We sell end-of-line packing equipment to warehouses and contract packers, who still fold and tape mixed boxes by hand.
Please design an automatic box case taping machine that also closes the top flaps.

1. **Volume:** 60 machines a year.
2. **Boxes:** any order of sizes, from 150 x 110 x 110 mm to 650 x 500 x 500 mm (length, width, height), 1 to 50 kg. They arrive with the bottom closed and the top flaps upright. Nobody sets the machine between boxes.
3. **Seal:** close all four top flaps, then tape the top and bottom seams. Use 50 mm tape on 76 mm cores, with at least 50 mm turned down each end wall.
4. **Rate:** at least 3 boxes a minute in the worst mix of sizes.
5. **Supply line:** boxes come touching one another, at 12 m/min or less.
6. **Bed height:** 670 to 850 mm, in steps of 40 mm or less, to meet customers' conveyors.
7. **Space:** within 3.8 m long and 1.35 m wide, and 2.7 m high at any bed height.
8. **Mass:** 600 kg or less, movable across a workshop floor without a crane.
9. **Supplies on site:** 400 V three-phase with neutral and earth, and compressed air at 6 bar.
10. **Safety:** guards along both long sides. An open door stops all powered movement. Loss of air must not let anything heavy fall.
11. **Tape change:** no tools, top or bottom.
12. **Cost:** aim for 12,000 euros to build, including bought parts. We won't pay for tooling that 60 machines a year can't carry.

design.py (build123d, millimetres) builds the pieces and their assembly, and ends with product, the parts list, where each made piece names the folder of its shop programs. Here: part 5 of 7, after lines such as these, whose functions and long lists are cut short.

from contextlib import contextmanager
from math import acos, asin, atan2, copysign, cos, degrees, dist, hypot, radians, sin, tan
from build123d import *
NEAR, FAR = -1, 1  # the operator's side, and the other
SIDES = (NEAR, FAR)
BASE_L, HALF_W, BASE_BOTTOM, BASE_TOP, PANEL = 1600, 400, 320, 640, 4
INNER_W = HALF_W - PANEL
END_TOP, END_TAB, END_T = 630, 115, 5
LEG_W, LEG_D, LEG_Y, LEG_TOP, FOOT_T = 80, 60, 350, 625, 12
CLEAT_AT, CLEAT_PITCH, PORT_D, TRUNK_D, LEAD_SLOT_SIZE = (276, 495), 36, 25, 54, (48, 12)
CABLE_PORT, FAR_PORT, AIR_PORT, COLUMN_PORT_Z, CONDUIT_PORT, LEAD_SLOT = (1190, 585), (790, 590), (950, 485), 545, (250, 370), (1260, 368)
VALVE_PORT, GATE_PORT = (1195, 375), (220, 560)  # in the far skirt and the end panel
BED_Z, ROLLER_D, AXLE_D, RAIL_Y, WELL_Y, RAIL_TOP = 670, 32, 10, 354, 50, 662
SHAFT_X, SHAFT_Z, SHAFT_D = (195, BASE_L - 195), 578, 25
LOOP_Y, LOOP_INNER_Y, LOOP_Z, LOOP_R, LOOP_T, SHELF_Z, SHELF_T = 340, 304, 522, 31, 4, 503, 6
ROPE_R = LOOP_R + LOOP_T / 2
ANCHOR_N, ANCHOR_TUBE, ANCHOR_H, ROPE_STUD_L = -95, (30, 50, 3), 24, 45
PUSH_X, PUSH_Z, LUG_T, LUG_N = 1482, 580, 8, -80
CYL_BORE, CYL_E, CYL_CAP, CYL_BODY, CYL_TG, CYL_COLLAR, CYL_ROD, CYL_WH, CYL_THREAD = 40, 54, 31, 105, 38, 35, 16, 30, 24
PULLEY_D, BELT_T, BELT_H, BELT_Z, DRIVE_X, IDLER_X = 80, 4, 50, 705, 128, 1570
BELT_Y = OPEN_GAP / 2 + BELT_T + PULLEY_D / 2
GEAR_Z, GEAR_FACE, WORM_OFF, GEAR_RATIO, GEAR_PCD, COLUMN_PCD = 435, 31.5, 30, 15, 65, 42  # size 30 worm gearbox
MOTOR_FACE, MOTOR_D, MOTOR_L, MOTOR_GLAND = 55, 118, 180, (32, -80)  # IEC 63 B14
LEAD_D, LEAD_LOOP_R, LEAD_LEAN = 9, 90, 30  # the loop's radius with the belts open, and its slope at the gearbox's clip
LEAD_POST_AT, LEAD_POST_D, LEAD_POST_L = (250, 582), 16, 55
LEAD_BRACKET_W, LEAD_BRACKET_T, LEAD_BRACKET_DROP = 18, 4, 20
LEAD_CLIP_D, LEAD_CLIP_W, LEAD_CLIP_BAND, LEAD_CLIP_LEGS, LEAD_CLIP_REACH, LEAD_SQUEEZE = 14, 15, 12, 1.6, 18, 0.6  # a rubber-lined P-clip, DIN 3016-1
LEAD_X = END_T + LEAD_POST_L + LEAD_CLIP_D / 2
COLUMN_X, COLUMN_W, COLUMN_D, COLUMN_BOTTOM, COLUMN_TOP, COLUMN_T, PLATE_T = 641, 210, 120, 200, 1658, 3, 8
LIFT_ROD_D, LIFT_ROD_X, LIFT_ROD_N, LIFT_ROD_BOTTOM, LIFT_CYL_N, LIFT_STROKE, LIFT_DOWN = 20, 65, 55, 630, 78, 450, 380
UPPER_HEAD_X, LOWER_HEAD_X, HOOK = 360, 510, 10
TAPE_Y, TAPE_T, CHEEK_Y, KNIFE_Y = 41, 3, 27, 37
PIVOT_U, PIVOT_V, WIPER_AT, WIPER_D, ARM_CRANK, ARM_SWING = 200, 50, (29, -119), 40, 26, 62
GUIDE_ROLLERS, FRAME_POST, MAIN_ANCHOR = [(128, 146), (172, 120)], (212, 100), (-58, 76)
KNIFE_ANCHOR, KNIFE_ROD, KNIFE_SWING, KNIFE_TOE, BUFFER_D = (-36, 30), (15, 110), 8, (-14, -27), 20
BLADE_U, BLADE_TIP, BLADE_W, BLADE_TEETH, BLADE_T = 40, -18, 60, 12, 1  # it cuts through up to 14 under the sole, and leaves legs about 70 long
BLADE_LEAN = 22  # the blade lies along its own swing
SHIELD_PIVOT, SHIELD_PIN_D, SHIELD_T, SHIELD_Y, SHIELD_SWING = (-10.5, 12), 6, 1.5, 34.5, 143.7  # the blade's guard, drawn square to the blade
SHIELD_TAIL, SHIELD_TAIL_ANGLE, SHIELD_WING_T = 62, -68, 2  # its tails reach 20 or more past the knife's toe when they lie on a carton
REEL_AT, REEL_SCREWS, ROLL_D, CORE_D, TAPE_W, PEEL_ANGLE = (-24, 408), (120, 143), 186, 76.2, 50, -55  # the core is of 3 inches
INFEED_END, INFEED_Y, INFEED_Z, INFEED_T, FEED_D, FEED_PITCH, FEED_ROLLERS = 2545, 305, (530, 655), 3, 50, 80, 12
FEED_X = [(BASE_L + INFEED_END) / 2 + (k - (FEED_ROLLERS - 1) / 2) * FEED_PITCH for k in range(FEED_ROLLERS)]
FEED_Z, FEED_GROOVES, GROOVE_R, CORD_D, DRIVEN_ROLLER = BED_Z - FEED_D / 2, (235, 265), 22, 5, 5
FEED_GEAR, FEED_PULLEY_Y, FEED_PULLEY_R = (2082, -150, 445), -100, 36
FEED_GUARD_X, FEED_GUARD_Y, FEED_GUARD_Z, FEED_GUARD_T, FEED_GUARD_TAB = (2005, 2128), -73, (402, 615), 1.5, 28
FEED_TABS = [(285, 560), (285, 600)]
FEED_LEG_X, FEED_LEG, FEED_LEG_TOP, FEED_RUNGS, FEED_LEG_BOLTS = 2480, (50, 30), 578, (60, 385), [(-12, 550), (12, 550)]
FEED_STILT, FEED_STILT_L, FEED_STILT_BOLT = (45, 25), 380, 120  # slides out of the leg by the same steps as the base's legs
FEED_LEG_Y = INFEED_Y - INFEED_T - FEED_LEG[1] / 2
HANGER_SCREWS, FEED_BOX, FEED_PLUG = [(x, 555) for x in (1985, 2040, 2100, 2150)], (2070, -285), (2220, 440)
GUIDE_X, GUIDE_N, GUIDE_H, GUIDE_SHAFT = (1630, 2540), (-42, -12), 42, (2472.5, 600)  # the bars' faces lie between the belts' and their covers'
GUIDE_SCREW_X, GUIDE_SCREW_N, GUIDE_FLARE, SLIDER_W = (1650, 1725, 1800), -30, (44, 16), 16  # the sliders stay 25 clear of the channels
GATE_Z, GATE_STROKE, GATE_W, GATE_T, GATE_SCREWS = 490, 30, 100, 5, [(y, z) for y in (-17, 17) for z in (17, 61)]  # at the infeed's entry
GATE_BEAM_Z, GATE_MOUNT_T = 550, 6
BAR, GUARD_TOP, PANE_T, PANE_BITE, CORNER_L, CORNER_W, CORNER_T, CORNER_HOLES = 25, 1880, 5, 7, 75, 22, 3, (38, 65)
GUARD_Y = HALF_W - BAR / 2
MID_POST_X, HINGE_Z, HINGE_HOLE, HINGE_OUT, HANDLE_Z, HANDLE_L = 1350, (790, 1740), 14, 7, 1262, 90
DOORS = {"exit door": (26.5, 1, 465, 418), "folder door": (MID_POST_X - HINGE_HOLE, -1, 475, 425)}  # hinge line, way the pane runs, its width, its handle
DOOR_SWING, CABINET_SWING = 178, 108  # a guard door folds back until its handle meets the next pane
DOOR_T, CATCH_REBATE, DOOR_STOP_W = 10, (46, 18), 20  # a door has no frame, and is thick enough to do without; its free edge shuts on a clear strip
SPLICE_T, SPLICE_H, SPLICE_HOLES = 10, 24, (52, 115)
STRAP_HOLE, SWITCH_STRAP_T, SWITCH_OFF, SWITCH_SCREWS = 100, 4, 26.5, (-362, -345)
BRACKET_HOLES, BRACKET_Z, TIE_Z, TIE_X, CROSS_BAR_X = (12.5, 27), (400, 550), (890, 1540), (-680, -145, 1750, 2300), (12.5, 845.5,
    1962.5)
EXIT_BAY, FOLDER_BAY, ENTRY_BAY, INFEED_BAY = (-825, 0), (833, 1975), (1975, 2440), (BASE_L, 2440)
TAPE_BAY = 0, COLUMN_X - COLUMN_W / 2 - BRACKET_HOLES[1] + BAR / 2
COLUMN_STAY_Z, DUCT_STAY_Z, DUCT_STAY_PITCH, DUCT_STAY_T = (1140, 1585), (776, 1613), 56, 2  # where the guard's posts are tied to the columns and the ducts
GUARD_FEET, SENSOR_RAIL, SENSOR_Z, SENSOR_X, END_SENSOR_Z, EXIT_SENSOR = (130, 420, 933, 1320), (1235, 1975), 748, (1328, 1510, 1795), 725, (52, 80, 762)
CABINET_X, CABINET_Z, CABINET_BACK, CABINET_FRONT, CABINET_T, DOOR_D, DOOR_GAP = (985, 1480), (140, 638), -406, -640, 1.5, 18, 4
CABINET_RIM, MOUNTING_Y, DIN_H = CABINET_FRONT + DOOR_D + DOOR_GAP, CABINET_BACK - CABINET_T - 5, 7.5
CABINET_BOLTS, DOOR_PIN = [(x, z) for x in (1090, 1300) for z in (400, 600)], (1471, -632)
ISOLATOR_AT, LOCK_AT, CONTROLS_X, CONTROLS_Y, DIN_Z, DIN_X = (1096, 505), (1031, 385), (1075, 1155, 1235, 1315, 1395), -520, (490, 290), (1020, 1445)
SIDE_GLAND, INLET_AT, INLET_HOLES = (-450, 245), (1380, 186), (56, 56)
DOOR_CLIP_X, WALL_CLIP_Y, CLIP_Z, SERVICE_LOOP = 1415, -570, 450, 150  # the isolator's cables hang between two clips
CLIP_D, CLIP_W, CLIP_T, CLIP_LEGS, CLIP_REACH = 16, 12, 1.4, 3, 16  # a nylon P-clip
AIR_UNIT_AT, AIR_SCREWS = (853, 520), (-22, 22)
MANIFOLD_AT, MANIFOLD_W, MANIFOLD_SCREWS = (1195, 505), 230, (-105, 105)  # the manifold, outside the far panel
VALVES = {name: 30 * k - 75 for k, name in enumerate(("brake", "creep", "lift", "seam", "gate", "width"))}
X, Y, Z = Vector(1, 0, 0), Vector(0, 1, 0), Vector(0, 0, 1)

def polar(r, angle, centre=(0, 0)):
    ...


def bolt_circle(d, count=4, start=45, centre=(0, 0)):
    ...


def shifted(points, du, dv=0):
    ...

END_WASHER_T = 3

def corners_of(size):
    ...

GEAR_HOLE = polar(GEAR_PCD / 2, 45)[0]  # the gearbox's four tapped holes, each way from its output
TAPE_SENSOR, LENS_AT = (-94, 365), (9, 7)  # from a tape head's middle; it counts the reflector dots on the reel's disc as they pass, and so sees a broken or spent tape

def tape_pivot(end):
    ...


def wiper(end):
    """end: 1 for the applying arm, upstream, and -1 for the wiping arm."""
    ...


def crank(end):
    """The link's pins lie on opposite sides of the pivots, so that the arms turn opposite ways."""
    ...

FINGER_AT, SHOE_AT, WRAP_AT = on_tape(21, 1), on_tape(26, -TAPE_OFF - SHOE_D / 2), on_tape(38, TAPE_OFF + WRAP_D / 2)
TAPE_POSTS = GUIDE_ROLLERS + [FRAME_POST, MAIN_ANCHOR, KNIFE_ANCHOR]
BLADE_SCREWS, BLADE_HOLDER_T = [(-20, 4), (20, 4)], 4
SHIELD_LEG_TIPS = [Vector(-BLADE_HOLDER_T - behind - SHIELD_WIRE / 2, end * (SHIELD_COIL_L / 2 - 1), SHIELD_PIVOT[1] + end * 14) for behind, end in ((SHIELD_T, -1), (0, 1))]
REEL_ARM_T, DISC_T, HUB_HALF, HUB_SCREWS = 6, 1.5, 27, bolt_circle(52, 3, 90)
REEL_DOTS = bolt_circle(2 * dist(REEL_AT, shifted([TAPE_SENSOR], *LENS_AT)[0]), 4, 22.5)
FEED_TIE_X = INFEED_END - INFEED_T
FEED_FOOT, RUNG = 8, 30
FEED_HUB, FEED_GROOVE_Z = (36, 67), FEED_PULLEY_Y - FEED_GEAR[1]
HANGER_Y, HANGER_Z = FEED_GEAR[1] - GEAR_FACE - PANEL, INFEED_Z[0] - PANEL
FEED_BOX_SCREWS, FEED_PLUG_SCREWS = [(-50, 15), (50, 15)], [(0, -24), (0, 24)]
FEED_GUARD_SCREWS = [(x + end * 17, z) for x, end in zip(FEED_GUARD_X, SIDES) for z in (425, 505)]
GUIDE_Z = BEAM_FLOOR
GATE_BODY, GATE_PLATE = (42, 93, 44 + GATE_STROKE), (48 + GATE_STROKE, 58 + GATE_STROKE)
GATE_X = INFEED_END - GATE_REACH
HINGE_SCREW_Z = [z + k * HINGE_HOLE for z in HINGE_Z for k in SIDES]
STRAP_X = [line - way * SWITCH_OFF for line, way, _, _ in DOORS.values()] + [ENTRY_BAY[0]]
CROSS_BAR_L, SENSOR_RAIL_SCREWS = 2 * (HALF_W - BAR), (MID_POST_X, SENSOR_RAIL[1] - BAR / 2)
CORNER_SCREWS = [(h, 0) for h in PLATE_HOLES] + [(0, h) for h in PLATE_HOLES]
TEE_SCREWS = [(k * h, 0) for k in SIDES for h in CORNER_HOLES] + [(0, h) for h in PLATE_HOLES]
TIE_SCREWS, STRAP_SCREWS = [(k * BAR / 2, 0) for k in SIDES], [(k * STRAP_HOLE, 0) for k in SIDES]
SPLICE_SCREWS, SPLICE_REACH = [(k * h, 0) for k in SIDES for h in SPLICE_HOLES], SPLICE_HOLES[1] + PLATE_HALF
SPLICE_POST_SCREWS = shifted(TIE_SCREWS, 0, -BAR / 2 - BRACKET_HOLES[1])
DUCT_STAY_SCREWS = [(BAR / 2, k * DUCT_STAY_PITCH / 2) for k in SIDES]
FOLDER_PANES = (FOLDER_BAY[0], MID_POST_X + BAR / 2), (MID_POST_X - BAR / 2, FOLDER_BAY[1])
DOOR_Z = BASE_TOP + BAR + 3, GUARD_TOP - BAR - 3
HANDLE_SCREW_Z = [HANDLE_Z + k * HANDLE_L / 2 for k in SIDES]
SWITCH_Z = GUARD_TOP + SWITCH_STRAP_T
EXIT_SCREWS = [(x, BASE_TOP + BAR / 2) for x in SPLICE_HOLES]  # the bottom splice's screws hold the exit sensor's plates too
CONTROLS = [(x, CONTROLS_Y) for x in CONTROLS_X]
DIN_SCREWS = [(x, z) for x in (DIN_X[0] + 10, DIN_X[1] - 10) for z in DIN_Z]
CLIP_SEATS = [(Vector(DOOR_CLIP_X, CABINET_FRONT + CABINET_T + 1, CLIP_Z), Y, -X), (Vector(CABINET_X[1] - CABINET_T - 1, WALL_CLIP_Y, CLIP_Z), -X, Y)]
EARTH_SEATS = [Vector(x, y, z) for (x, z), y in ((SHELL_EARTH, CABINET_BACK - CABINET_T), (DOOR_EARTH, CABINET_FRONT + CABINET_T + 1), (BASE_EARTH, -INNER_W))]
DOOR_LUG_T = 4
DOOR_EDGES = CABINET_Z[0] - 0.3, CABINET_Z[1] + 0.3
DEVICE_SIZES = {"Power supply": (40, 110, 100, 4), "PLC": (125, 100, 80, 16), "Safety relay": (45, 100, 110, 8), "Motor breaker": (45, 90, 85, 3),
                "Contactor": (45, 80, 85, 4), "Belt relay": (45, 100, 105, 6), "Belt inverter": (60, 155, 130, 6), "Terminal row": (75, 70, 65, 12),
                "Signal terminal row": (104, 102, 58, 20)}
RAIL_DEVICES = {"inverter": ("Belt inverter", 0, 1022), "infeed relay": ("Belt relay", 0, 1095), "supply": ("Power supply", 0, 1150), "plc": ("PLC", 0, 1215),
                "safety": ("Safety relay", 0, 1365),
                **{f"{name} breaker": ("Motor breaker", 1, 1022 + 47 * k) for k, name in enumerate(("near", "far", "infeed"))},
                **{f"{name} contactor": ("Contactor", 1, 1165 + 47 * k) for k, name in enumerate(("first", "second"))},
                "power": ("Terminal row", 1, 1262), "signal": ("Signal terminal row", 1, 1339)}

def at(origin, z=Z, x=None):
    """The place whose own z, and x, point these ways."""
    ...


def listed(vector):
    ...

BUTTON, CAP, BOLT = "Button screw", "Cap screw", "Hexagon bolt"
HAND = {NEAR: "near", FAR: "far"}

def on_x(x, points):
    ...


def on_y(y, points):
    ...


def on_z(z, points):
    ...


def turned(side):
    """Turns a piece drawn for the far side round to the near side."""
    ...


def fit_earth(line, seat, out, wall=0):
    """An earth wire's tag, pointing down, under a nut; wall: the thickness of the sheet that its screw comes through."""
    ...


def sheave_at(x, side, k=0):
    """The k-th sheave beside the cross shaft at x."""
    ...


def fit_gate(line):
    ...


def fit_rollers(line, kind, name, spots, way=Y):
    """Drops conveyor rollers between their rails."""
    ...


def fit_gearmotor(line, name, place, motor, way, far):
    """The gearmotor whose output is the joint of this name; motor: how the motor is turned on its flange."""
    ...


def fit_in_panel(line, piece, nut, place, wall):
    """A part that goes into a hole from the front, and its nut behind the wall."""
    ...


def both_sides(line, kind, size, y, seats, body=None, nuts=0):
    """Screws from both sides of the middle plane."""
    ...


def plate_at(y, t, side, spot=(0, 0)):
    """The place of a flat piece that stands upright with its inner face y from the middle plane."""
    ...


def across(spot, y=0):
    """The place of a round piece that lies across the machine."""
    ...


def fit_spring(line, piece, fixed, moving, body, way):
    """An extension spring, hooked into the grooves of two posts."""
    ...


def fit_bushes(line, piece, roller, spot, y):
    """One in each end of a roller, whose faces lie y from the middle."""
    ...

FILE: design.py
def fit_blade_guard(line, head, knife, holder, cheek):
    """On the knife, whose blade lies along z. Returns the guard's joint and its near wing."""
    pivot = on_y(0, [SHIELD_PIVOT])[0]
    joint = line.joint(f"{head} blade guard", "hinge", pivot, Y, range=[0, SHIELD_SWING], holds_by="load")
    with line.bench(joint, -X, 40), line.within(body=joint):
        guard = line.put("Blade guard", Pos(0, 0, 0))
        wings = [line.put("Blade guard wing", plate_at(SHIELD_Y, SHIELD_WING_T, side), Y * side, weld=guard) for side in SIDES]  # TIG
    line.springs.append({"copy": line.put("Blade guard spring", Pos(0, 0, 0), -X, 40), "from": [knife, line.point(SHIELD_LEG_TIPS[1])],
                         "to": [joint, line.point(SHIELD_LEG_TIPS[0])]})
    line.put("Blade guard pin", across(SHIELD_PIVOT, -KNIFE_Y - TAPE_T), Y, 90, press=cheek)
    line.stops.append({"joint": joint, "at": 0, "between": [guard, holder]})
    return joint, wings[0]


def fit_roller_arm(line, head, end):
    """One of a tape head's two arms, with its rubber roller."""
    name, kind = (f"{head} applying arm", "Applying") if end > 0 else (f"{head} wiping arm", "Wiping")
    roller = line.joint(f"{head} {kind.lower()} roller", "hinge", on_y(0, [wiper(end)])[0], Y, on=name)
    with line.bench(name, Y, 100), line.within(body=name):
        cheek = line.put(f"{kind} cheek", Pos(0, -CHEEK_Y - TAPE_T, 0))
        pressed = [line.put(f"{kind} hub", across(tape_pivot(end)), Y, press=cheek)]
        if end > 0:
            for piece, place in (("Tape shoe", across(SHOE_AT)), ("Wrap pin", across(WRAP_AT, -CHEEK_Y - TAPE_T))):  # the plain pin is driven out to change the roller
                pressed.append(line.put(piece, place, Y, press=cheek))
            with line.bench(f"{head} wrap roller", Y), line.within(body=line.joint(f"{head} wrap roller", "hinge", on_y(0, [WRAP_AT])[0], Y)):
                fit_bushes(line, "Wrap bush", line.put("Wrap roller", across(WRAP_AT, 0.5 - CHEEK_Y)), WRAP_AT, CHEEK_Y - 0.5)
        line.put("Arm post", [across(wiper(end)), across(crank(end))], Y)
        line.put("Wiper roller", across(wiper(end), 0.5 - CHEEK_Y), Y, body=roller)
        cheeks = cheek, line.put(f"{kind} cheek", Pos(0, CHEEK_Y, 0), Y, press=pressed)
        both_sides(line, BUTTON, (5, 12), CHEEK_Y + TAPE_T, [wiper(end)])
        if end > 0:
            line.screws(BUTTON, (5, 12), on_y(CHEEK_Y + TAPE_T, [crank(end)]), Y)
            for side, cheek in zip(SIDES, cheeks):
                line.put("Tape finger", at(on_y(side * (CHEEK_Y + TAPE_T), [FINGER_AT])[0], -Y * side), Y * side, 20, press=cheek)


def fit_tape_head(line, head, place, seats, path):
    """A tape head as drawn is the upper one; the lower is the same, turned over. The screws in its arms and knife get threadlocker.
    With the head lifted, the lower one is raised by its arms and tilted out of its well to be threaded."""
    with line.within(place), line.bench(f"{head} tape head", path=path):
        cheek = CHEEK_Y + TAPE_T
        front, rear, link_pin = on_y(0, [tape_pivot(1), tape_pivot(-1), crank(-1)])
        wiping = line.joint(f"{head} wiping arm", "hinge", rear, -Y, range=[0, ARM_SWING], holds_by="load")
        link = line.joint(f"{head} link", "hinge", link_pin, Y, on=wiping, range=[0, ARM_SWING])
        applying = line.joint(f"{head} applying arm", "hinge", front, Y, range=[0, ARM_SWING])
        knife = line.joint(f"{head} knife", "hinge", front, Y, range=[0, KNIFE_SWING], holds_by="load")
        reel = line.joint(f"{head} reel", "hinge", on_y(0, [REEL_AT])[0], Y)
        line.loops.append({"between": [link, applying], "at": line.point(on_y(0, [crank(1)])[0]), "axis": line.way(Y)})
        with line.bench(f"{head} arms"):
            fit_roller_arm(line, head, 1)
            fit_roller_arm(line, head, -1)
            with line.bench(f"{head} link", -Y), line.within(Pos(0, -cheek - 0.25, 0), link):
                bar = line.put("Arm link", at((0, 0, 0), -Y))
                line.put("Link bush", [at(spot, -Y) for spot in on_y(0, [crank(end) for end in SIDES])], -Y, 10, press=bar)
            line.put("Link sleeve", at((crank(1)[0], -cheek, crank(1)[1]), -Y), -Y, body=applying)
            line.screws("Flange screw", (5, 16), on_y(-cheek - TAPE_T - 0.5, [crank(1)]), -Y, body=applying)
            for side in SIDES:
                line.put("Stop sleeve", at((crank(-1)[0], side * cheek, crank(-1)[1]), Y * side), Y * side, body=wiping)
            stop = both_sides(line, CAP, (5, 25), TAPE_Y, [crank(-1)], wiping)[0][0]
        with line.bench(f"{head} knife", -Z, 150), line.within(body=knife):
            leaning = Pos(BLADE_U, 0, BLADE_TIP) * Rot(0, -BLADE_LEAN, 0) * Pos(0, 0, -BLADE_TIP)
            holder = line.put("Blade holder", leaning * at((-BLADE_HOLDER_T, 0, 0), X))
            cheeks = [line.put("Knife cheek", plate_at(KNIFE_Y, TAPE_T, side), Y * side, weld=holder) for side in SIDES]  # TIG, on the blade's side only
            with line.within(leaning):
                line.put("Blade", at((0, 0, 0), X), X)
                line.screws(BUTTON, (4, 5), on_x(BLADE_T, BLADE_SCREWS), X)
                guard, wing = fit_blade_guard(line, head, knife, holder, cheeks[0])
        with line.within(body=knife):
            line.put("Knife post", across(KNIFE_ROD))
            knife_stop = both_sides(line, CAP, (5, 12), KNIFE_Y + TAPE_T, [KNIFE_ROD])[0][0]
        pins = [line.put(piece, across(tape_pivot(end)), Y, 120) for piece, end in zip(("Rear pivot post", "Pivot post"), SIDES)]
        plate = line.put("Tape head plate", Pos(0, -TAPE_Y - TAPE_T, 0), -Y)
        line.put("Clutch post", across(TAPE_POSTS[0]), Y, 100)
        line.put("Tape head post", [across(spot) for spot in TAPE_POSTS[1:-1]], Y, 100)
        with line.bench(f"{head} knife stop", Y, 100):
            post = line.put("Tape head post", across(KNIFE_ANCHOR))
            buffers = [line.put("Knife buffer", at((KNIFE_ANCHOR[0], side * TAPE_Y, KNIFE_ANCHOR[1]), -Y * side), Y * side, 12, press=post) for side in SIDES]
        rollers = [line.joint(f"{head} guide roller {k}", "hinge", spot, Y) for k, spot in enumerate(on_y(0, GUIDE_ROLLERS), 1)]
        with line.bench(f"{head} clutch roller", Y, 100), line.within(body=rollers[0]):
            roller = line.put("Clutch roller", across(GUIDE_ROLLERS[0], 0.5 - TAPE_Y))
            line.put("Roller clutch", across(GUIDE_ROLLERS[0], TAPE_Y - 24), Y, 30, press=roller)
            fit_bushes(line, "Clutch bush", roller, GUIDE_ROLLERS[0], TAPE_Y - 0.5)
        line.put("Guide roller", across(GUIDE_ROLLERS[1], 0.5 - TAPE_Y), Y, 100, rollers[1])
        for piece, fixed, moving, body in (("Main spring", MAIN_ANCHOR, crank(-1), wiping), ("Knife spring", KNIFE_ANCHOR, KNIFE_ROD, knife)):
            fit_spring(line, piece, fixed, moving, body, Z)
        line.put("Tape head plate", Pos(0, TAPE_Y, 0), Y)
        both_sides(line, BUTTON, (5, 12), TAPE_Y + TAPE_T, TAPE_POSTS)
        for pin, end in zip(pins, SIDES):
            for side in SIDES:
                line.put("Pin collar", at(on_y(side * (TAPE_Y + TAPE_T), [tape_pivot(end)])[0], Y * side), Y * side, 15, press=pin)
        with line.bench(f"{head} reel", Z, 100), line.within(Pos(REEL_AT[0], 0, REEL_AT[1])):
            with line.within(body=reel):
                line.put("Reel hub", at((0, HUB_HALF, 0), -Y))
                fingers = line.put("Core spring", at((0, HUB_HALF, 0), -Y), Y, 40)
                disc = line.put("Reel disc", at((0, HUB_HALF + DISC_T, 0), -Y), Y)
                line.screws(BUTTON, (4, 10), on_y(HUB_HALF + DISC_T, HUB_SCREWS), Y)
                line.put("Reflector dot", [at(spot, Y) for spot in on_y(HUB_HALF + DISC_T, REEL_DOTS)], Y, 10, glue=disc)
                line.put("Tape roll", at((0, HUB_HALF - 2, 0), -Y), -Y, clamp=fingers)
            line.put("Wave spring", at((0, 8 - HUB_HALF, 0), -Y), -Y)
            line.put("Reel spindle", at((0, TAPE_Y - REEL_ARM_T, 0), -Y), -Y, 80)
            line.put("Brake washer", at((0, TAPE_Y - REEL_ARM_T, 0), -Y), Y)
            line.put("Reel arm", at((0, TAPE_Y, -REEL_AT[1]), -Y), Y)
            line.screws(BUTTON, (6, 16), [(0, TAPE_Y, 0)], Y)
        line.screws(BUTTON, (6, 10), [(REEL_AT[0], TAPE_Y + TAPE_T, v) for v in REEL_SCREWS], Y)
        lay_tape(line, head)
    line.joins += [[pin, seat, "rests"] for pin in pins for seat in seats]
    ends = [(wiping, 0, stop, plate), (wiping, ARM_SWING, stop, plate), (knife, 0, cheeks[0], buffers[0]), (knife, KNIFE_SWING, knife_stop, plate),
            (guard, SHIELD_SWING, wing, buffers[0])]
    line.stops += [{"joint": joint, "at": angle, "between": pair} for joint, angle, *pair in ends]


def fit_infeed(line):
    with line.bench("infeed", X, 100):
        line.put("Near infeed channel", Pos(0, 0, 0))
        with line.bench("infeed drive", Y):
            line.put("Motor hanger", Pos(0, 0, 0))
            drive = line.joint("infeed", "hinge", FEED_GEAR, -Y)
            fit_gearmotor(line, drive, at(FEED_GEAR, -Y, -Z), Rot(0, 0, 0), Y, 80)
            line.screws(CAP, (6, 12), on_y(HANGER_Y, bolt_circle(GEAR_PCD, centre=FEED_GEAR[::2])), -Y)
            with line.within(at(FEED_GEAR, Y, -Z), drive):
                with line.bench("infeed pulley", Z, 80):
                    line.put("Infeed shaft", Pos(0, 0, 0))
                    line.put("Parallel key", [at((4, 0, 5), X, Z), at((4.5, 0, FEED_GROOVE_Z + 1), X, Z)], X, 10)
                    pulley = line.put("Infeed pulley", Pos(0, 0, 0))
                for out, z in ((Z, FEED_HUB[1]), (-Z, -GEAR_FACE)):
                    line.put("Shaft washer", at(Z * z, out), out)
                    line.screws(BUTTON, (6, 12), [Z * z + out * END_WASHER_T], out)
            line.put("Infeed terminal box", Pos(*FEED_BOX, HANGER_Z), -Y)
            line.screws(BUTTON, (5, 12), on_z(INFEED_Z[0], shifted(FEED_BOX_SCREWS, *FEED_BOX)), Z)
            line.put("Infeed plug", Pos(FEED_PLUG[0], HANGER_Y, FEED_PLUG[1]), -Y)
            line.screws(BUTTON, (5, 12), on_y(HANGER_Y + PANEL, shifted(FEED_PLUG_SCREWS, *FEED_PLUG)), Y)
        line.screws(BUTTON, (6, 16), on_y(-INFEED_Y, HANGER_SCREWS), -Y, nuts=INFEED_T + PANEL)
        with line.bench("infeed legs", -Z):
            near = line.put("Infeed leg", Pos(FEED_LEG_X, -FEED_LEG_Y, FEED_FOOT) * turned(NEAR))
            inner, mount = FEED_LEG_Y - FEED_LEG[1] / 2, GATE_X - GATE_BODY[0] / 2 - GATE_MOUNT_T
            rungs = line.put("Infeed rung", [at((FEED_LEG_X, inner, z), -Y) for z in FEED_RUNGS], Y, weld=near)
            beam = line.put("Gate beam", at((mount - FEED_LEG[1] / 2, inner, GATE_BEAM_Z), -Y), Y, weld=near)
            far = line.put("Infeed leg", Pos(FEED_LEG_X, FEED_LEG_Y, FEED_FOOT), Y, weld=[*rungs, beam])
            line.put("Gate mount", at((mount, 0, GATE_Z), X), X, weld=beam)
            for side, leg in zip(SIDES, (near, far)):
                line.put("Infeed nut plate", at((FEED_LEG_X, side * (INFEED_Y - INFEED_T - 2), FEED_LEG_BOLTS[0][1]), -Y * side), weld=leg)
            for side, leg in zip(SIDES, (near, far)):
                with line.within(Pos(FEED_LEG_X, side * FEED_LEG_Y, 0)):
                    line.put("Infeed leg plug", at(Z * FEED_LEG_TOP, -Z), press=leg)
                    line.put("Infeed foot", Pos(0, 0, FEED_FOOT), -Z, press=line.put("Infeed stilt", Pos(0, 0, FEED_FOOT), -Z, FEED_STILT_L + 10))
                    line.screws(BUTTON, (8, 60), [(FEED_LEG[0] / 2, 0, FEED_STILT_BOLT)], X, nuts=FEED_LEG[0])
        fit_gate(line)
        with line.bench("guide shaft"):
            line.put("Guide shaft", across(GUIDE_SHAFT))
            for side in SIDES:
                line.put("Guide slider", Pos(GUIDE_SHAFT[0], side * (BELT_Y + GUIDE_SCREW_N), GUIDE_SHAFT[1]), Y * side, body=f"{HAND[side]} width")
        line.put("Far infeed channel", Pos(0, 0, 0), Y)
        line.put("Infeed tie", at((FEED_TIE_X, 0, 0), X), X)
        both_sides(line, BUTTON, (6, 16), INFEED_Y, [GUIDE_SHAFT])
        both_sides(line, BUTTON, (8, 16), INFEED_Y, shifted(FEED_LEG_BOLTS, FEED_LEG_X))
        tabs = [(side * y, z) for side in SIDES for y, z in FEED_TABS]
        line.screws(BUTTON, (8, 16), on_x(INFEED_END, tabs), X, nuts=2 * INFEED_T)
    line.screws(BOLT, (8, 16), on_x(BASE_L + INFEED_T, tabs), X, nuts=INFEED_T + END_T)
    last = FEED_ROLLERS - 2
    kinds = {DRIVEN_ROLLER: "Driven roller", last: "Gate roller", last + 1: "Gate roller"}
    rollers = [fit_rollers(line, kinds.get(k, "Infeed roller"), f"infeed roller {k + 1}", [(x, 0, FEED_Z)])[0] for k, x in enumerate(FEED_X)]
    # The round belts are looped over the rollers as these go in, and stand here as wound afterwards
    belt = line.put("Infeed drive belt", Pos(FEED_GEAR[0], FEED_PULLEY_Y, FEED_GEAR[2]), in_place="wound")
    line.couples.append({"follows": rollers[DRIVEN_ROLLER][0], "drive": drive, "between": [rollers[DRIVEN_ROLLER][1], pulley], "belt": belt})
    for k, x in enumerate(FEED_X[:-1]):
        driver, follower = (rollers[k], rollers[k + 1]) if k >= DRIVEN_ROLLER else (rollers[k + 1], rollers[k])
        belt = line.put("Roller belt", Pos(x, FEED_GROOVES[k % 2] if k < last else 0, FEED_Z), in_place="wound")
        line.couples.append({"follows": follower[0], "drive": driver[0], "between": [follower[1], driver[1]], "belt": belt})
    both_sides(line, BUTTON, (6, 12), INFEED_Y, [(x, FEED_Z) for x in FEED_X])
    line.put("Infeed belt guard", Pos(0, 0, 0), path=[Y * 150, -Z * 250])
    line.screws(BUTTON, (4, 6), on_y(HANGER_Y + PANEL + FEED_GUARD_T, FEED_GUARD_SCREWS), Y)


def fit_guide_bar(line, side):
    with line.within(Pos(0, side * BELT_Y, GUIDE_Z), f"{HAND[side]} width"):
        line.put(f"{HAND[side].title()} guide bar", Pos(0, 0, 0))
        for size, xs in (((6, 8), GUIDE_SCREW_X), ((6, 16), GUIDE_SHAFT[:1])):
            line.put(f"{BUTTON} M{size[0]}x{size[1]}", [Pos(x, side * GUIDE_SCREW_N, 2) for x in xs])

def fit_plates(line, piece, screws, places, t=CORNER_T, length=20):
    """Plates on the guard's profiles; each place's z looks away from the profile."""
    for place in places:
        with line.within(place):
            line.put(piece, Pos(0, 0, 0), far=20)
            line.screws(BUTTON, (5, length), on_z(t, screws), Z)


def fit_frame(line, side, bay, z0, z1, rail, panes, way=None):
    """One frame of the guard; panes: the pane of each opening, or None where a door hangs; way: where it comes from, if not from outside. Returns its end posts."""
    y, out, post = side * GUARD_Y, Y * side, "Guard post" if z1 == GUARD_TOP else "Short guard post"
    openings = FOLDER_PANES if len(panes) > 1 else [bay]
    with line.bench(f"{HAND[side]} frame at {bay[0]}, {z0}", way or out):
        first = line.put(post, Pos(bay[0] + BAR / 2, y, z0))
        line.put(rail, [at((bay[0] + BAR, y, z), X, -Z) for z in (z0 + BAR / 2, z1 - BAR / 2)], X)
        for k, (piece, opening) in enumerate(zip(panes, openings)):
            if k:
                line.put("Middle guard post", Pos(MID_POST_X, y, z0 + BAR), X, 650)
            if piece:
                line.put(piece, at((sum(opening) / 2, y + PANE_T / 2, (z0 + z1) / 2), -Y), X, bay[1] - opening[0])
        last = line.put(post, Pos(bay[1] - BAR / 2, y, z0), X)
        corners = [((x + dx * BAR / 2, side * HALF_W, z + dz * BAR / 2), X * dx if dx * dz * side < 0 else Z * dz) for x, dx in zip(bay, (1, -1)) for z,
                   dz in ((z0, 1), (z1, -1))]
        fit_plates(line, "Corner plate", CORNER_SCREWS, [at(spot, out, x) for spot, x in corners])
        if len(panes) > 1:
            fit_plates(line, "Tee plate", TEE_SCREWS, [at((MID_POST_X, side * HALF_W, z + dz * BAR / 2), out, -X * dz * side) for z, dz in ((z0, 1), (z1, -1))])
    return first, last


@contextmanager
def bracketed(line, name, way, places, length):
    """What follows is built aside, gets angle brackets at these places, and is screwed on by them."""
    with line.bench(name, way):
        yield
        for place in places:
            with line.within(place):
                line.put("Angle bracket", Pos(0, 0, 0), far=20)
                line.screws(BUTTON, (5, 20), [(BRACKET_HOLES[0], 0, 4)], Z)
    for place in places:
        with line.within(place):
            line.put(f"{BUTTON} M5x{length}", at((4, 0, BRACKET_HOLES[1]), X), X, length + 2 * SPLICE_T)


def fit_sensor(line, side, spot, cell, lengths, plate=0):
    """A photocell or its reflector, each with its length of screw; plate: the thickness of a plate that it is bolted through."""
    thick = 17 if cell else 4
    with line.within(Pos(spot) * turned(side)):
        line.put("Wall photocell" if cell else "Wall reflector", Pos(0, 0, 0) if cell else at((0, 0, 0), -Y), Z)
        line.screws(BUTTON, (5, lengths[not cell]), [(0, -thick, 0)], -Y, nuts=plate and plate + thick)


def fit_guard(line, side):
    """One side of the guard. Returns the posts that its doors shut against."""
    inner, inward, fixed = side * (HALF_W - BAR), -Y * side, side == FAR
    spliced = inner - side * SPLICE_T
    with line.bench(f"{HAND[side]} tape bay", -inward):
        tape_posts = fit_frame(line, side, TAPE_BAY, BASE_TOP, GUARD_TOP, "Tape bay rail", [fixed and "Tape bay pane"])
        line.put("Bottom splice", at((TAPE_BAY[0], inner, BASE_TOP + BAR / 2), inward), inward, 20)
        with line.bench(f"{HAND[side]} exit sensor", inward):
            line.put("Photocell post" if fixed else "Reflector plate", plate_at(abs(spliced) - CORNER_T, CORNER_T, side))
            fit_sensor(line, side, (EXIT_SENSOR[fixed], spliced - side * CORNER_T, EXIT_SENSOR[2]), fixed, (25, 12), CORNER_T)
        line.screws(BUTTON, (5, 30), on_y(spliced - side * CORNER_T, EXIT_SCREWS), inward)
    folder_posts = fit_frame(line, side, FOLDER_BAY, BASE_TOP, GUARD_TOP, "Folder bay rail", [fixed and "Plough pane", "Kicker pane"], X)
    line.screws(CAP, (5, 20), [(x, side * GUARD_Y, BASE_TOP - PANEL) for x in GUARD_FEET], -Z)
    for z in COLUMN_STAY_Z:
        with line.within(at((COLUMN_X - COLUMN_W / 2, side * HALF_W, z), -X, -inward)):
            line.put("Angle bracket", Pos(0, 0, 0), X)
            line.screws(BUTTON, (5, 8), [(BRACKET_HOLES[0], 0, 4)], Z)
            line.screws(BUTTON, (5, 20), [(4, 0, BRACKET_HOLES[1])], X)
    for z in DUCT_STAY_Z:
        with line.within(at((FOLDER_BAY[0], side * HALF_W, z), Z * side)):
            line.screws(BUTTON, (5, 20), on_y(DUCT_STAY_T, DUCT_STAY_SCREWS), Y)
    for bay, rail, piece, end in ((EXIT_BAY, "Exit rail", "Lower exit pane", -1), (INFEED_BAY, "Infeed rail", "Infeed pane", 1)):
        with bracketed(line, f"{HAND[side]} {piece.lower()}", -inward, [at((bay[end < 0], inner, z), inward, X * end) for z in BRACKET_Z], 10):
            fit_frame(line, side, bay, BASE_BOTTOM, BASE_TOP, rail, [piece])
    fit_frame(line, side, EXIT_BAY, BASE_TOP, GUARD_TOP, "Exit rail", ["Exit pane"])
    fit_frame(line, side, ENTRY_BAY, BASE_TOP, GUARD_TOP, "Entry rail", ["Entry pane"])
    line.screws(BUTTON, (5, 30), [(-x, spliced, z) for x, z in EXIT_SCREWS], inward)
    for x, bay_side in ((EXIT_BAY[1], -1), (ENTRY_BAY[0], 1)):  # the other post's screw comes with the cross bar
        fit_plates(line, "Top splice", SPLICE_SCREWS + [SPLICE_POST_SCREWS[bay_side * side > 0]], [at((x, inner, GUARD_TOP - BAR / 2), inward, X * side)], SPLICE_T, 30)
    fit_plates(line, "Tie plate", TIE_SCREWS, [at((x, inner, z), inward) for x in (EXIT_BAY[1], ENTRY_BAY[0]) for z in TIE_Z] + [at((x, inner, BASE_TOP),
        inward, Z) for x in TIE_X])
    fit_plates(line, "Top strap", STRAP_SCREWS, [Pos(x, side * GUARD_Y, GUARD_TOP) for x in (STRAP_X[::2] if fixed else STRAP_X[2:])])
    y = inner - side * BAR / 2
    line.put("Sensor rail", at((SENSOR_RAIL[0], y, SENSOR_Z), X, -Z), far=100)
    line.screws(BUTTON, (5, 40), [(x, inner - side * BAR, SENSOR_Z) for x in SENSOR_RAIL_SCREWS], inward)
    line.put("Rail reflector" if fixed else "Rail photocell", [Pos(x, y, SENSOR_Z + BAR / 2) for x in SENSOR_X])
    line.screws(BUTTON, (5, 20), [(x, y, SENSOR_Z + BAR / 2 + 3) for x in SENSOR_X], Z)
    fit_sensor(line, side, (ENTRY_BAY[1] - BAR / 2, inner, END_SENSOR_Z), not fixed, (35, 20))
    return tape_posts[1], folder_posts[0]


def fit_door(line, name, post, jamb, pane, x, way, _, handle):
    """jamb: the face of the post that it shuts against. pane: the one that it folds back on."""
    stop = line.put("Door stop", at((jamb, -GUARD_Y - way * PANE_T / 2, 0), Y * way, -X * way), -X * way, 12, glue=post)  # with clear silicone
    with line.within(Pos(x, -HALF_W, 0)):
        door = line.joint(name, "hinge", (0, -HINGE_OUT, HINGE_Z[0]), -Z * way, range=[0, DOOR_SWING])
        flip = Rot(0, 90 - 90 * way, 0)
        catches = []
        for z, up in ((BASE_TOP + BAR, Z), (GUARD_TOP - BAR, -Z)):
            catches.append(line.put("Door catch", at((way * handle, BAR / 2, z), up, X * up.Z), -Y))
            line.screws(BUTTON, (5, 30), [Vector(way * handle, BAR / 2, z) + up * 16], up)
        with line.bench(name, -Y):
            with line.within(body=door):
                sheet = line.put(name.capitalize(), at((0, 0, 0), Y, -X))
                strikes = line.put("Door strike", [at((way * handle, PANE_T, z), Y) for z in (DOOR_Z[0] + 7, DOOR_Z[1] - 7)], Y, glue=sheet)
                grip = line.put("Door handle", Pos(way * handle, 0, HANDLE_Z), -Y)
                line.screws(BUTTON, (5, 20), [(way * handle, DOOR_T, z) for z in HANDLE_SCREW_Z], Y)
            for z in HINGE_Z:
                leaves = line.unit([("Fixed hinge leaf", Pos(0, -HINGE_OUT, z) * flip), ("Moving hinge leaf", Pos(0, -HINGE_OUT, z) * flip, door)], -Y)
            line.screws(BUTTON, (5, 20), [(way * HINGE_HOLE, -4, z) for z in HINGE_SCREW_Z], -Y, nuts=4 + DOOR_T, body=door)
        line.screws(BUTTON, (5, 20), [(-way * HINGE_HOLE, -4, z) for z in HINGE_SCREW_Z], -Y)
        next(joint for joint in line.joints if joint["name"] == door)["holds_by"] = [strikes[0], catches[0]]
        line.stops += [{"joint": door, "at": 0, "between": [sheet, stop]}, {"joint": door, "at": DOOR_SWING, "between": [grip, pane]}]
        with line.within(Pos(-way * SWITCH_OFF, BAR / 2, GUARD_TOP)):
            line.put("Switch strap", Pos(0, 0, SWITCH_STRAP_T / 2) * flip * Pos(0, 0, -SWITCH_STRAP_T / 2))
            line.screws(BUTTON, (5, 20), on_z(SWITCH_STRAP_T, STRAP_SCREWS), Z)
        with line.within(Pos(0, -HINGE_OUT, 0)):
            parts = line.unit([("Hinge switch", Pos(0, 0, SWITCH_Z)), ("Hinge switch head", at((0, -10, SWITCH_Z + 15), -Y)),
                               ("Hinge switch spindle", Pos(0, 0, HINGE_Z[1] + 14), door)], far=150)
        line.joins.append([parts[2], leaves[1], "press"])
        line.screws(CAP, (4, 25), [(0, HALF_W + y, SWITCH_Z + 21) for y in SWITCH_SCREWS], Z)


def fit_guards(line):
    posts = [fit_guard(line, side) for side in SIDES][0]
    for x, splice in ((CROSS_BAR_X[1], 0), (EXIT_BAY[0] + BAR / 2, 0), (CROSS_BAR_X[0], SPLICE_T), (CROSS_BAR_X[2], SPLICE_T)):
        y = HALF_W - BAR - splice
        with bracketed(line, f"cross bar at {x}", Z, [at((x, side * y, GUARD_TOP - BAR), -Z, -Y * side) for side in SIDES], 30 if splice else 20):
            line.put("End cross bar" if splice else "Cross bar", at((x, -y, GUARD_TOP - BAR / 2), Y, Z))
    for (name, sizes), post, jamb, pane in zip(DOORS.items(), posts, (TAPE_BAY[1] - BAR, FOLDER_BAY[0] + BAR), ("Exit pane-1", "Kicker pane-1")):
        fit_door(line, name, post, jamb, pane, *sizes)


def fit_air(line):
    with line.within(Pos(AIR_UNIT_AT[0], -HALF_W, AIR_UNIT_AT[1])):
        line.unit([("Air unit", Pos(0, 0, 0)), ("Air gauge", at((0, -48, -4), -Y)), ("Air knob", Pos(-44, -27, 16)), ("Dump coil", Pos(62, -27, 28)),
                   ("Air inlet", Pos(-64, -27, 2))], -Y)
        line.screws(BOLT, (6, 12), [(x, PANEL, 0) for x in AIR_SCREWS], Y)
    with line.within(Pos(MANIFOLD_AT[0], HALF_W, MANIFOLD_AT[1])):
        line.put("Valve manifold", Pos(0, 0, 0), Y)
        line.screws(CAP, (6, 35), [(x, 28, 0) for x in MANIFOLD_SCREWS], Y)


def fit_clip(line, seat, wall):
    with line.within(at(*seat)):
        line.put("Clip stud", Pos(CLIP_REACH, 0, -1), far=15, weld=wall)
        line.put("Cable clip", Pos(0, 0, 0), far=15)
        line.put("Nut M5", Pos(CLIP_REACH, 0, CLIP_LEGS), far=15)


def fit_cabinet(line):
    t, (low, top) = CABINET_T, CABINET_Z
    with line.bench("cabinet", -Y):
        shell = line.put("Cabinet shell", Pos(0, 0, 0))
        fit_earth(line, EARTH_SEATS[0], -Y, t)
        fit_clip(line, CLIP_SEATS[1], shell)
        with line.bench("cabinet front", -Y):
            frame = line.put("Cabinet frame", Pos(0, 0, 0))
            line.put("Cabinet collar", Pos(0, 0, 0), -Y, weld=frame)
            lugs = line.put("Door lug", [Pos(*DOOR_PIN, z) for z in (top - t - DOOR_LUG_T, low + t)], -Y, weld=frame)
        line.joins.append([frame, shell, "weld"])
        for piece, z, up in (("Cabinet top", top - t, Z), ("Cabinet floor", low, -Z)):
            line.put(piece, Pos(0, 0, z), up, weld=[shell, frame])
        line.put("Cabinet spacer", [at((x, CABINET_BACK, z), Y) for x, z in CABINET_BOLTS], Y, weld=shell)
        fit_in_panel(line, "Cable gland", "Gland nut", at((CABINET_X[0], *SIDE_GLAND), -X), t)
        with line.within(at((INLET_AT[0], CABINET_BACK, INLET_AT[1]), Y)):
            line.put("Mains inlet", Pos(0, 0, 0))
            line.screws(BUTTON, (5, 12), on_z(5, corners_of(INLET_HOLES)), Z, nuts=5 + t)
        with line.bench("mounting plate", -Y, 260):
            line.put("Mounting plate", at((0, CABINET_BACK - t, 0), -Y))
            rails = line.put("DIN rail", [Pos(0, MOUNTING_Y, z) for z in DIN_Z], -Y)
            line.screws(BUTTON, (4, 5), on_y(MOUNTING_Y - 1, DIN_SCREWS), -Y)
            for piece, row, x in RAIL_DEVICES.values():
                line.put(piece, Pos(x, MOUNTING_Y - DIN_H, DIN_Z[row]), -Y, snap=rails[row])
    line.screws(BOLT, (8, 25), on_y(MOUNTING_Y, CABINET_BOLTS), -Y, nuts=-INNER_W - MOUNTING_Y)
    line.put("Trunk seal", at((CABLE_PORT[0], MOUNTING_Y, CABLE_PORT[1]), -Y), -Y, 260, press="Mounting plate-1")
    line.put("Control plate", Pos(0, 0, top), glue="Cabinet top-1")
    for piece, spot in zip(("Power lamp", "Start button", "Stop button", "Selector switch", "Selector switch"), CONTROLS):
        fit_in_panel(line, piece, "Panel nut", Pos(*spot, top + 1), t + 1)
    door = line.joint("cabinet door", "hinge", (*DOOR_PIN, top), Z, range=[0, CABINET_SWING], after={"cabinet lock": 90})
    with line.within(body=door):
        with line.bench(door, path=[X * 14, -Y * 80]):
            pan = line.put("Cabinet door", Pos(0, 0, 0))
            line.put("Earth stud", at(EARTH_SEATS[1] - Y, Y), Y, weld=pan)
            fit_earth(line, EARTH_SEATS[1], Y)
            fit_clip(line, CLIP_SEATS[0], pan)
            line.put("Door gasket", Pos(0, 0, 0), Y, glue=pan)
            with line.within(at((ISOLATOR_AT[0], CABINET_FRONT, ISOLATOR_AT[1]), -Y)):
                knob = line.joint("isolator", "hinge", (0, 0, 0), Z, range=[0, 90], holds_by=["Isolator knob-1", "Isolator plate-1"])
                line.unit([("Isolator plate", Pos(0, 0, 0)), ("Isolator knob", Pos(0, 0, 0), knob)])
                line.put("Isolator block", Pos(0, 0, 0), -Z)
            with line.within(at((LOCK_AT[0], CABINET_FRONT, LOCK_AT[1]), -Y)):
                cam = line.joint("cabinet lock", "hinge", (0, 0, 0), Z, range=[0, 90], holds_by=["Lock cam-1", "Lock barrel-1"])
                fit_in_panel(line, "Lock barrel", "Lock nut", Pos(0, 0, 0), t)
                line.put("Lock cam", Pos(0, 0, 0), -Z, 30, cam)
    line.stops.append({"joint": door, "at": CABINET_SWING, "between": [pan, lugs[0]]})
    for lug, z, up in zip(lugs, DOOR_EDGES[::-1], (Z, -Z)):
        line.put("Door pin", at((*DOOR_PIN, z + up.Z * 0.2), up), up, press=lug)


# ---------------------------------------------------------------- cables and air tubes


def lay_rope(line):
    """Four lengths of wire rope join the four slides in one U-shaped loop, so that the belts close on the middle together and stay parallel."""
    exit_x, entry_x = SHAFT_X
    stud = lambda x, side, end, way: [f"{HAND[side]} width", [x - side * ROPE_R, side * (BELT_Y + ANCHOR_N) + end * (ANCHOR_TUBE[1] / 2 + ROPE_STUD_L), LOOP_Z],
                                      listed(Y * end * way)]

    def wrap(sheave, start, stop):
        way = 1 if stop > start else -1
        return [["frame", [*polar(ROPE_R, angle, sheave), LOOP_Z], [*polar(1, angle + 90 * way), 0]] for angle in range(start, stop + way, 45 * way)]

    lengths = [[stud(x, NEAR, NEAR, 1), *wrap(sheave_at(x, NEAR), 0, -180), stud(x, FAR, NEAR, -1)] for x in SHAFT_X]
    for k, side in enumerate(SIDES):  # along the far side, round the outer sheaves and round the inner ones
        lengths.append([stud(entry_x, side, FAR, 1), *wrap(sheave_at(entry_x, FAR, k), 0, 90), *wrap(sheave_at(exit_x, FAR, k), 90, 180), stud(exit_x, -side, FAR, -1)])
    line.cables += [{"d": LOOP_T, "finish": "steel", "through": through} for through in lengths]


TOP, BOTTOM = 1, -1


def terminal(device, k, row, deep=30):
    """Where a wire enters the k-th terminal of a rail device's top or bottom row, so far from the rail."""
    piece, rail, x = RAIL_DEVICES[device]
    w, h, _, count = DEVICE_SIZES[piece]
    return Vector(x + (k + 0.5) * w / count, MOUNTING_Y - DIN_H - deep, DIN_Z[rail] + row * h / 2)


MOTOR_WAYS, DOOR_WAY = {"near": 5, "far": 7, "infeed": 9}, 17  # on the power row, and on the signal row
# Wire bundles between the rail devices: from and to which terminal, the height that they run at, and how far they stand from the rail.
LINKS = [(("first contactor", 1, BOTTOM), ("second contactor", 1, BOTTOM), 225, 58),  # 400 V through both contactors
         (("second contactor", 1, TOP), ("inverter", 0, BOTTOM), 380, 62), (("second contactor", 2, TOP), ("infeed relay", 0, BOTTOM), 388, 50),
         (("inverter", 5, BOTTOM), ("near breaker", 0, TOP), 372, 40), (("near breaker", 2, TOP), ("far breaker", 2, TOP), 358, 60),
         (("infeed relay", 1, BOTTOM), ("infeed breaker", 2, TOP), 400, 70),
         *[((f"{name} breaker", 1, BOTTOM), ("power", way, BOTTOM), 200 + 8 * k, 10 + 8 * k) for k, (name, way) in enumerate(MOTOR_WAYS.items())],
         (("first contactor", 3, TOP), ("supply", 0, BOTTOM), 400, 20), (("power", 3, TOP), ("supply", 2, BOTTOM), 410, 30),  # a phase from ahead of the contactors, and neutral
         (("supply", 1, TOP), ("plc", 2, TOP), 570, 66), (("supply", 2, TOP), ("safety", 0, TOP), 564, 74),  # 24 V
         (("plc", 0, TOP), ("infeed relay", 3, TOP), 560, 20), (("plc", 1, TOP), ("inverter", 4, TOP), 612, 40),  # run, and run slowly
         (("plc", 10, BOTTOM), ("signal", 1, TOP), 372, 25),  # the machine's inputs and outputs, with their 24 V
         (("signal", DOOR_WAY, TOP), ("safety", 3, BOTTOM), 385, 20),  # both channels of the door switches
         (("safety", 0, BOTTOM), ("first contactor", 2, TOP), 396, 10), (("safety", 1, BOTTOM), ("second contactor", 3, TOP), 404, 18),  # coils and feedback contacts
         (("safety", 1, TOP), ("plc", 15, TOP), 566, 25)]  # a signalling contact, which only tells the PLC
# Pairs of wires from the controls: which control, and to which device and terminals. The start button's second contact resets the safety relay.
CONTROL_PAIRS = [(0, "plc", 8), (1, "plc", 10), (1, "safety", 2), (2, "safety", 4), (2, "safety", 6), (3, "plc", 12), (4, "plc", 14)]


def lay_cabinet(line):
    (x, z), end = INLET_AT, terminal("power", 1, BOTTOM, 45)
    line.cable(8, LEAD, 24, (x, CABINET_BACK - 22, z), (x, end.Y, z), (end.X, end.Y, z), end)
    for k, end in enumerate([terminal("power", 1, TOP, 45), terminal("first contactor", 1, TOP, 55)]):  # from the terminals to the isolator, and back to the first contactor
        door, wall = (seat + out * (CLIP_D / 2 + CLIP_T) + aside * (4 - 8 * k) for seat, out, aside in CLIP_SEATS)
        z, over, level = ISOLATOR_AT[1] - 12 + 24 * k, CLIP_Z + 50 - 10 * k, 420 - 10 * k
        line.cable(8, LEAD, 30, "cabinet door", (ISOLATOR_AT[0] + 25, -610, z), (ISOLATOR_AT[0] + 200, -610, z), (door.X, door.Y, z), door - Z * 6,
                   "frame", door - Z * SERVICE_LOOP, wall - Z * SERVICE_LOOP, (wall.X, wall.Y, over), (wall.X, end.Y, over), (wall.X, end.Y, level), (end.X, end.Y, level), end)
    for *ends, level, deep in LINKS:
        a, b = (terminal(*end, deep) for end in ends)
        line.cable(6, WIRE, 18, a, (a.X, a.Y, level), (b.X, b.Y, level), b)
    for n, (k, device, first) in enumerate(CONTROL_PAIRS):
        for lead in (0, 1):
            x, y, level, end = CONTROLS_X[k] + 8 * (n % 2) - 4, CONTROLS_Y + 10 * lead - 5, 578 - 3 * n, terminal(device, first + lead, TOP, 58 - 16 * lead)
            line.cable(2, WIRE, 8, (x, y, CABINET_Z[1] - 47), (x, y, level), (end.X, end.Y, level), end)
    # earth wires: the terminals' earth grips the rail, and goes on to the shell, the door and the base; the door's wire lies in a bow of 400, and needs 320 with the door wide open
    shell, door, base = (seat + out * 2.5 - Z * 16 for seat, out in zip(EARTH_SEATS, (-Y, Y, Y)))
    end = terminal("power", 11, BOTTOM, 14)
    line.cable(4, EARTH, 12, end, (end.X, end.Y, 155), shell - Z * 29, shell)
    line.cable(4, EARTH, 12, shell, shell - Z * 29, (1315, -500, 158), (1315, -590, 165), "cabinet door", door - Z * 40 + Y * 30, door - Z * 20, door)
    (x, z), end = polar(20, 180, CABLE_PORT), terminal("power", 11, TOP)
    line.cable(4, EARTH, 12, end, end + Z * 25, (end.X, -540, end.Z + 25), (x, -540, z), (x, -375, z), (base.X, -375, base.Z - 30), base - Z * 20, base)


HOSE_START = Vector(1060, -110, 470)


def from_cabinet(k, end):
    """The start of the k-th thick cable, from its terminal through the port into the base."""
    (x, z), lane = polar(15, 60 * k + 30, CABLE_PORT), CABINET_BACK - 135 - 12 * k
    return [end, end + Z * 45, (end.X, lane, end.Z + 45), (x, lane, z - 30), (x, lane + 40, z), (x, -300, z)]


def to_signal_row(k, x, z):
    """The end of a thin lead, from where it passes the port to the k-th block of the signal row."""
    end, lane = terminal("signal", k, TOP, 40), CABINET_BACK - 127
    return [(x, lane, z), (end.X, lane, end.Z + 40), end + Z * 40, end]


def lay_belt_lead(line, k, side):
    """From the cleat round the leg to the post's clip, in a free loop of 400 to the gearbox's clip, and on into the motor's gland.
    Only the loop flexes: it rolls in the plane of its two clips as the belts close, and stays on its own side of the middle and above the skirts' edge."""
    spot = lambda n, z, x=LEAD_X: Vector(x, side * n, z)  # n runs outward from the machine's middle
    slide, wall, z, by_leg = f"{HAND[side]} width", INNER_W - LEAD_D / 2, CLEAT_AT[1], END_T + LEG_W + 7
    post, top = LEAD_POST_AT[0], LEAD_POST_AT[1] + LEAD_CLIP_REACH
    clip = polar(LEAD_CLIP_REACH, 270 - LEAD_LEAN, (BELT_Y - GEAR_HOLE, GEAR_Z - GEAR_FACE - LEAD_BRACKET_DROP))
    on_slope = lambda far: spot(*polar(far, -LEAD_LEAN, clip))
    level = top - LEAD_LOOP_R
    centre = clip[0] + (LEAD_LOOP_R - (level - clip[1]) * cos(radians(LEAD_LEAN))) / sin(radians(LEAD_LEAN)), level
    gland = spot(BELT_Y - WORM_OFF, GEAR_Z + MOTOR_GLAND[1], DRIVE_X + MOTOR_FACE + MOTOR_GLAND[0])
    line.cable(LEAD_D, LEAD, 30, *from_cabinet(2 + k, terminal("power", MOTOR_WAYS[HAND[side]], TOP)), (1070, -290, 560 - 15 * k), (1070, -290, z), *[(1070, 340, z)] * k,
               spot(wall - 14, z, 950), spot(wall - 14, z, 400), spot(wall, z, 340), spot(wall, z, by_leg), spot(wall, top, by_leg),
               spot(LEG_Y - LEG_D / 2, top, by_leg), spot(post + 20, top), spot(post, top))
    bow = [["frame", listed(spot(*polar(LEAD_LOOP_R, angle, centre))), listed(spot(*polar(1, angle + 90), 0))] for angle in range(90, 181, 30)]
    line.cable(LEAD_D, LEAD, 30, slide, on_slope(-50), on_slope(0), on_slope(52), gland - X * 40, gland)
    tail = line.cables.pop()
    line.cables[-1]["through"] += bow + tail["through"]


def lay_base(line):
    for k, side in enumerate(SIDES):
        lay_belt_lead(line, k, side)
    box, port = HANGER_Z - 95, (-CONDUIT_PORT[0], CONDUIT_PORT[1])
    line.cable(14, LEAD, 90, *from_cabinet(0, terminal("power", MOTOR_WAYS["infeed"], TOP)), (1320, -270, 470), (1450, *port), (1650, *port), (1790, -265, 610), (1930, -285, 335),
               (FEED_BOX[0] - 45, -285, 290), (FEED_BOX[0] - 45, FEED_BOX[1], box))
    plug, motor = (FEED_PLUG[0], HANGER_Y - 52), (FEED_GEAR[0] - WORM_OFF, FEED_GEAR[1] - MOTOR_GLAND[1])
    line.cable(9, LEAD, 28, (FEED_BOX[0] + 45, FEED_BOX[1], box), (FEED_BOX[0] + 45, FEED_BOX[1], 310), (FEED_PLUG[0], -160, 300),
               (FEED_PLUG[0], -140, FEED_PLUG[1]), (FEED_PLUG[0], HANGER_Y, FEED_PLUG[1]))
    line.cable(11, LEAD, 34, (*plug, FEED_PLUG[1] - 52), (*plug, 310), (2150, -200, 290), (2130, -60, 310), (2125, -45, 394), (*motor, 394),
               (*motor, FEED_GEAR[2] - MOTOR_FACE - MOTOR_GLAND[0]))
    for k, (x, side, z) in enumerate([*[(x + 22, NEAR, SENSOR_Z + 26) for x in SENSOR_X], (ENTRY_BAY[1] - BAR / 2 - 16, NEAR, END_SENSOR_Z),
                                      (EXIT_SENSOR[1] + 16, FAR, EXIT_SENSOR[2])]):
        y, low, hole = side * LEAD_SLOT[1], 675 + 6 * k, LEAD_SLOT[0] - 12 + 8 * k
        way = [(x, y, z), (x + 22, y, z), (x + 45, side * 380, z), (x + 45, side * 380, 715), (x + 45, y, low)] if k < 3 else [
            (x, y - SPLICE_T * (side == FAR), z), (x + 50 * side, y - SPLICE_T * (side == FAR), z), (x + 70 * side, y, low)]
        line.cable(4, "grey plastic", 14, *way, (hole, y, low), (hole, y, 612), *[(hole, -330, 600)] * (side == FAR),
                   (CABLE_PORT[0] + 4 * k - 8, -345, CABLE_PORT[1]), *to_signal_row(5 + k, CABLE_PORT[0] + 4 * k - 8, CABLE_PORT[1]))
    eye = LOWER_HEAD_X + TAPE_SENSOR[0] + 16, -WELL_Y - PANEL - 9, BED_Z - TAPE_SENSOR[1]
    for k, way in enumerate([[(1320, -280, 470), (1320, -250, 425), (1530, -200, 425), (1530, 120, 425), (1530, 120, PUSH_Z),
                              (PUSH_X + CYL_E / 2 - 2, 120, PUSH_Z)],  # the belt spacing's position transmitter, and the lift's reed switches
                             [(1080, -310, 505), (950, -310, 505), (COLUMN_X, -310, COLUMN_PORT_Z + 6), (COLUMN_X, -430, COLUMN_PORT_Z + 6),
                              (COLUMN_X + 35, -440, COLUMN_PORT_Z), (COLUMN_X + CYL_E / 2 - 2, -HALF_W - LIFT_CYL_N, COLUMN_PORT_Z)],
                             [(1080, -300, 475), (eye[0] + 40, eye[1], 475), (eye[0] + 40, *eye[1:]), eye]]):
        x, z = CABLE_PORT[0] + 6 * k - 6, CABLE_PORT[1] - 7
        line.cable(4, "grey plastic", 12, *to_signal_row(10 + k, x, z)[::-1], (x, -310, z), *way)
    x, z = polar(15, -30, CABLE_PORT)
    line.cable(6, "grey plastic", 18, *from_manifold(1, 20, 10), (x, -300, 420), (x, -300, z), *to_signal_row(14, x, z))


def valve_lane(k):
    """Where the k-th tube passes the far skirt."""
    return polar(17, 36 * k, VALVE_PORT) if k < 10 else polar(6, 120 * k, VALVE_PORT)


def from_manifold(end, up, k):
    """The start of a tube or lead from one end of the manifold into the base."""
    (x, z), reach = valve_lane(k), MANIFOLD_W / 2 + 30 + up / 2
    return [(MANIFOLD_AT[0] + end * MANIFOLD_W / 2, HALF_W + 14, MANIFOLD_AT[1] + up), (MANIFOLD_AT[0] + end * (reach + 15), HALF_W + 14, MANIFOLD_AT[1] + up),
            (MANIFOLD_AT[0] + end * (reach + 15), HALF_W + 70, z), (x, HALF_W + 70, z), (x, 300, z)]


def from_valve(name, port, k):
    """The start of a tube from a valve's port into the base."""
    (x, z), y, low = valve_lane(k), HALF_W + 38 + 14 * port, MANIFOLD_AT[1] - 45
    return [(MANIFOLD_AT[0] + VALVES[name], y, low), (MANIFOLD_AT[0] + VALVES[name], y, low - 20), (x, y, z), (x, 300, z)]
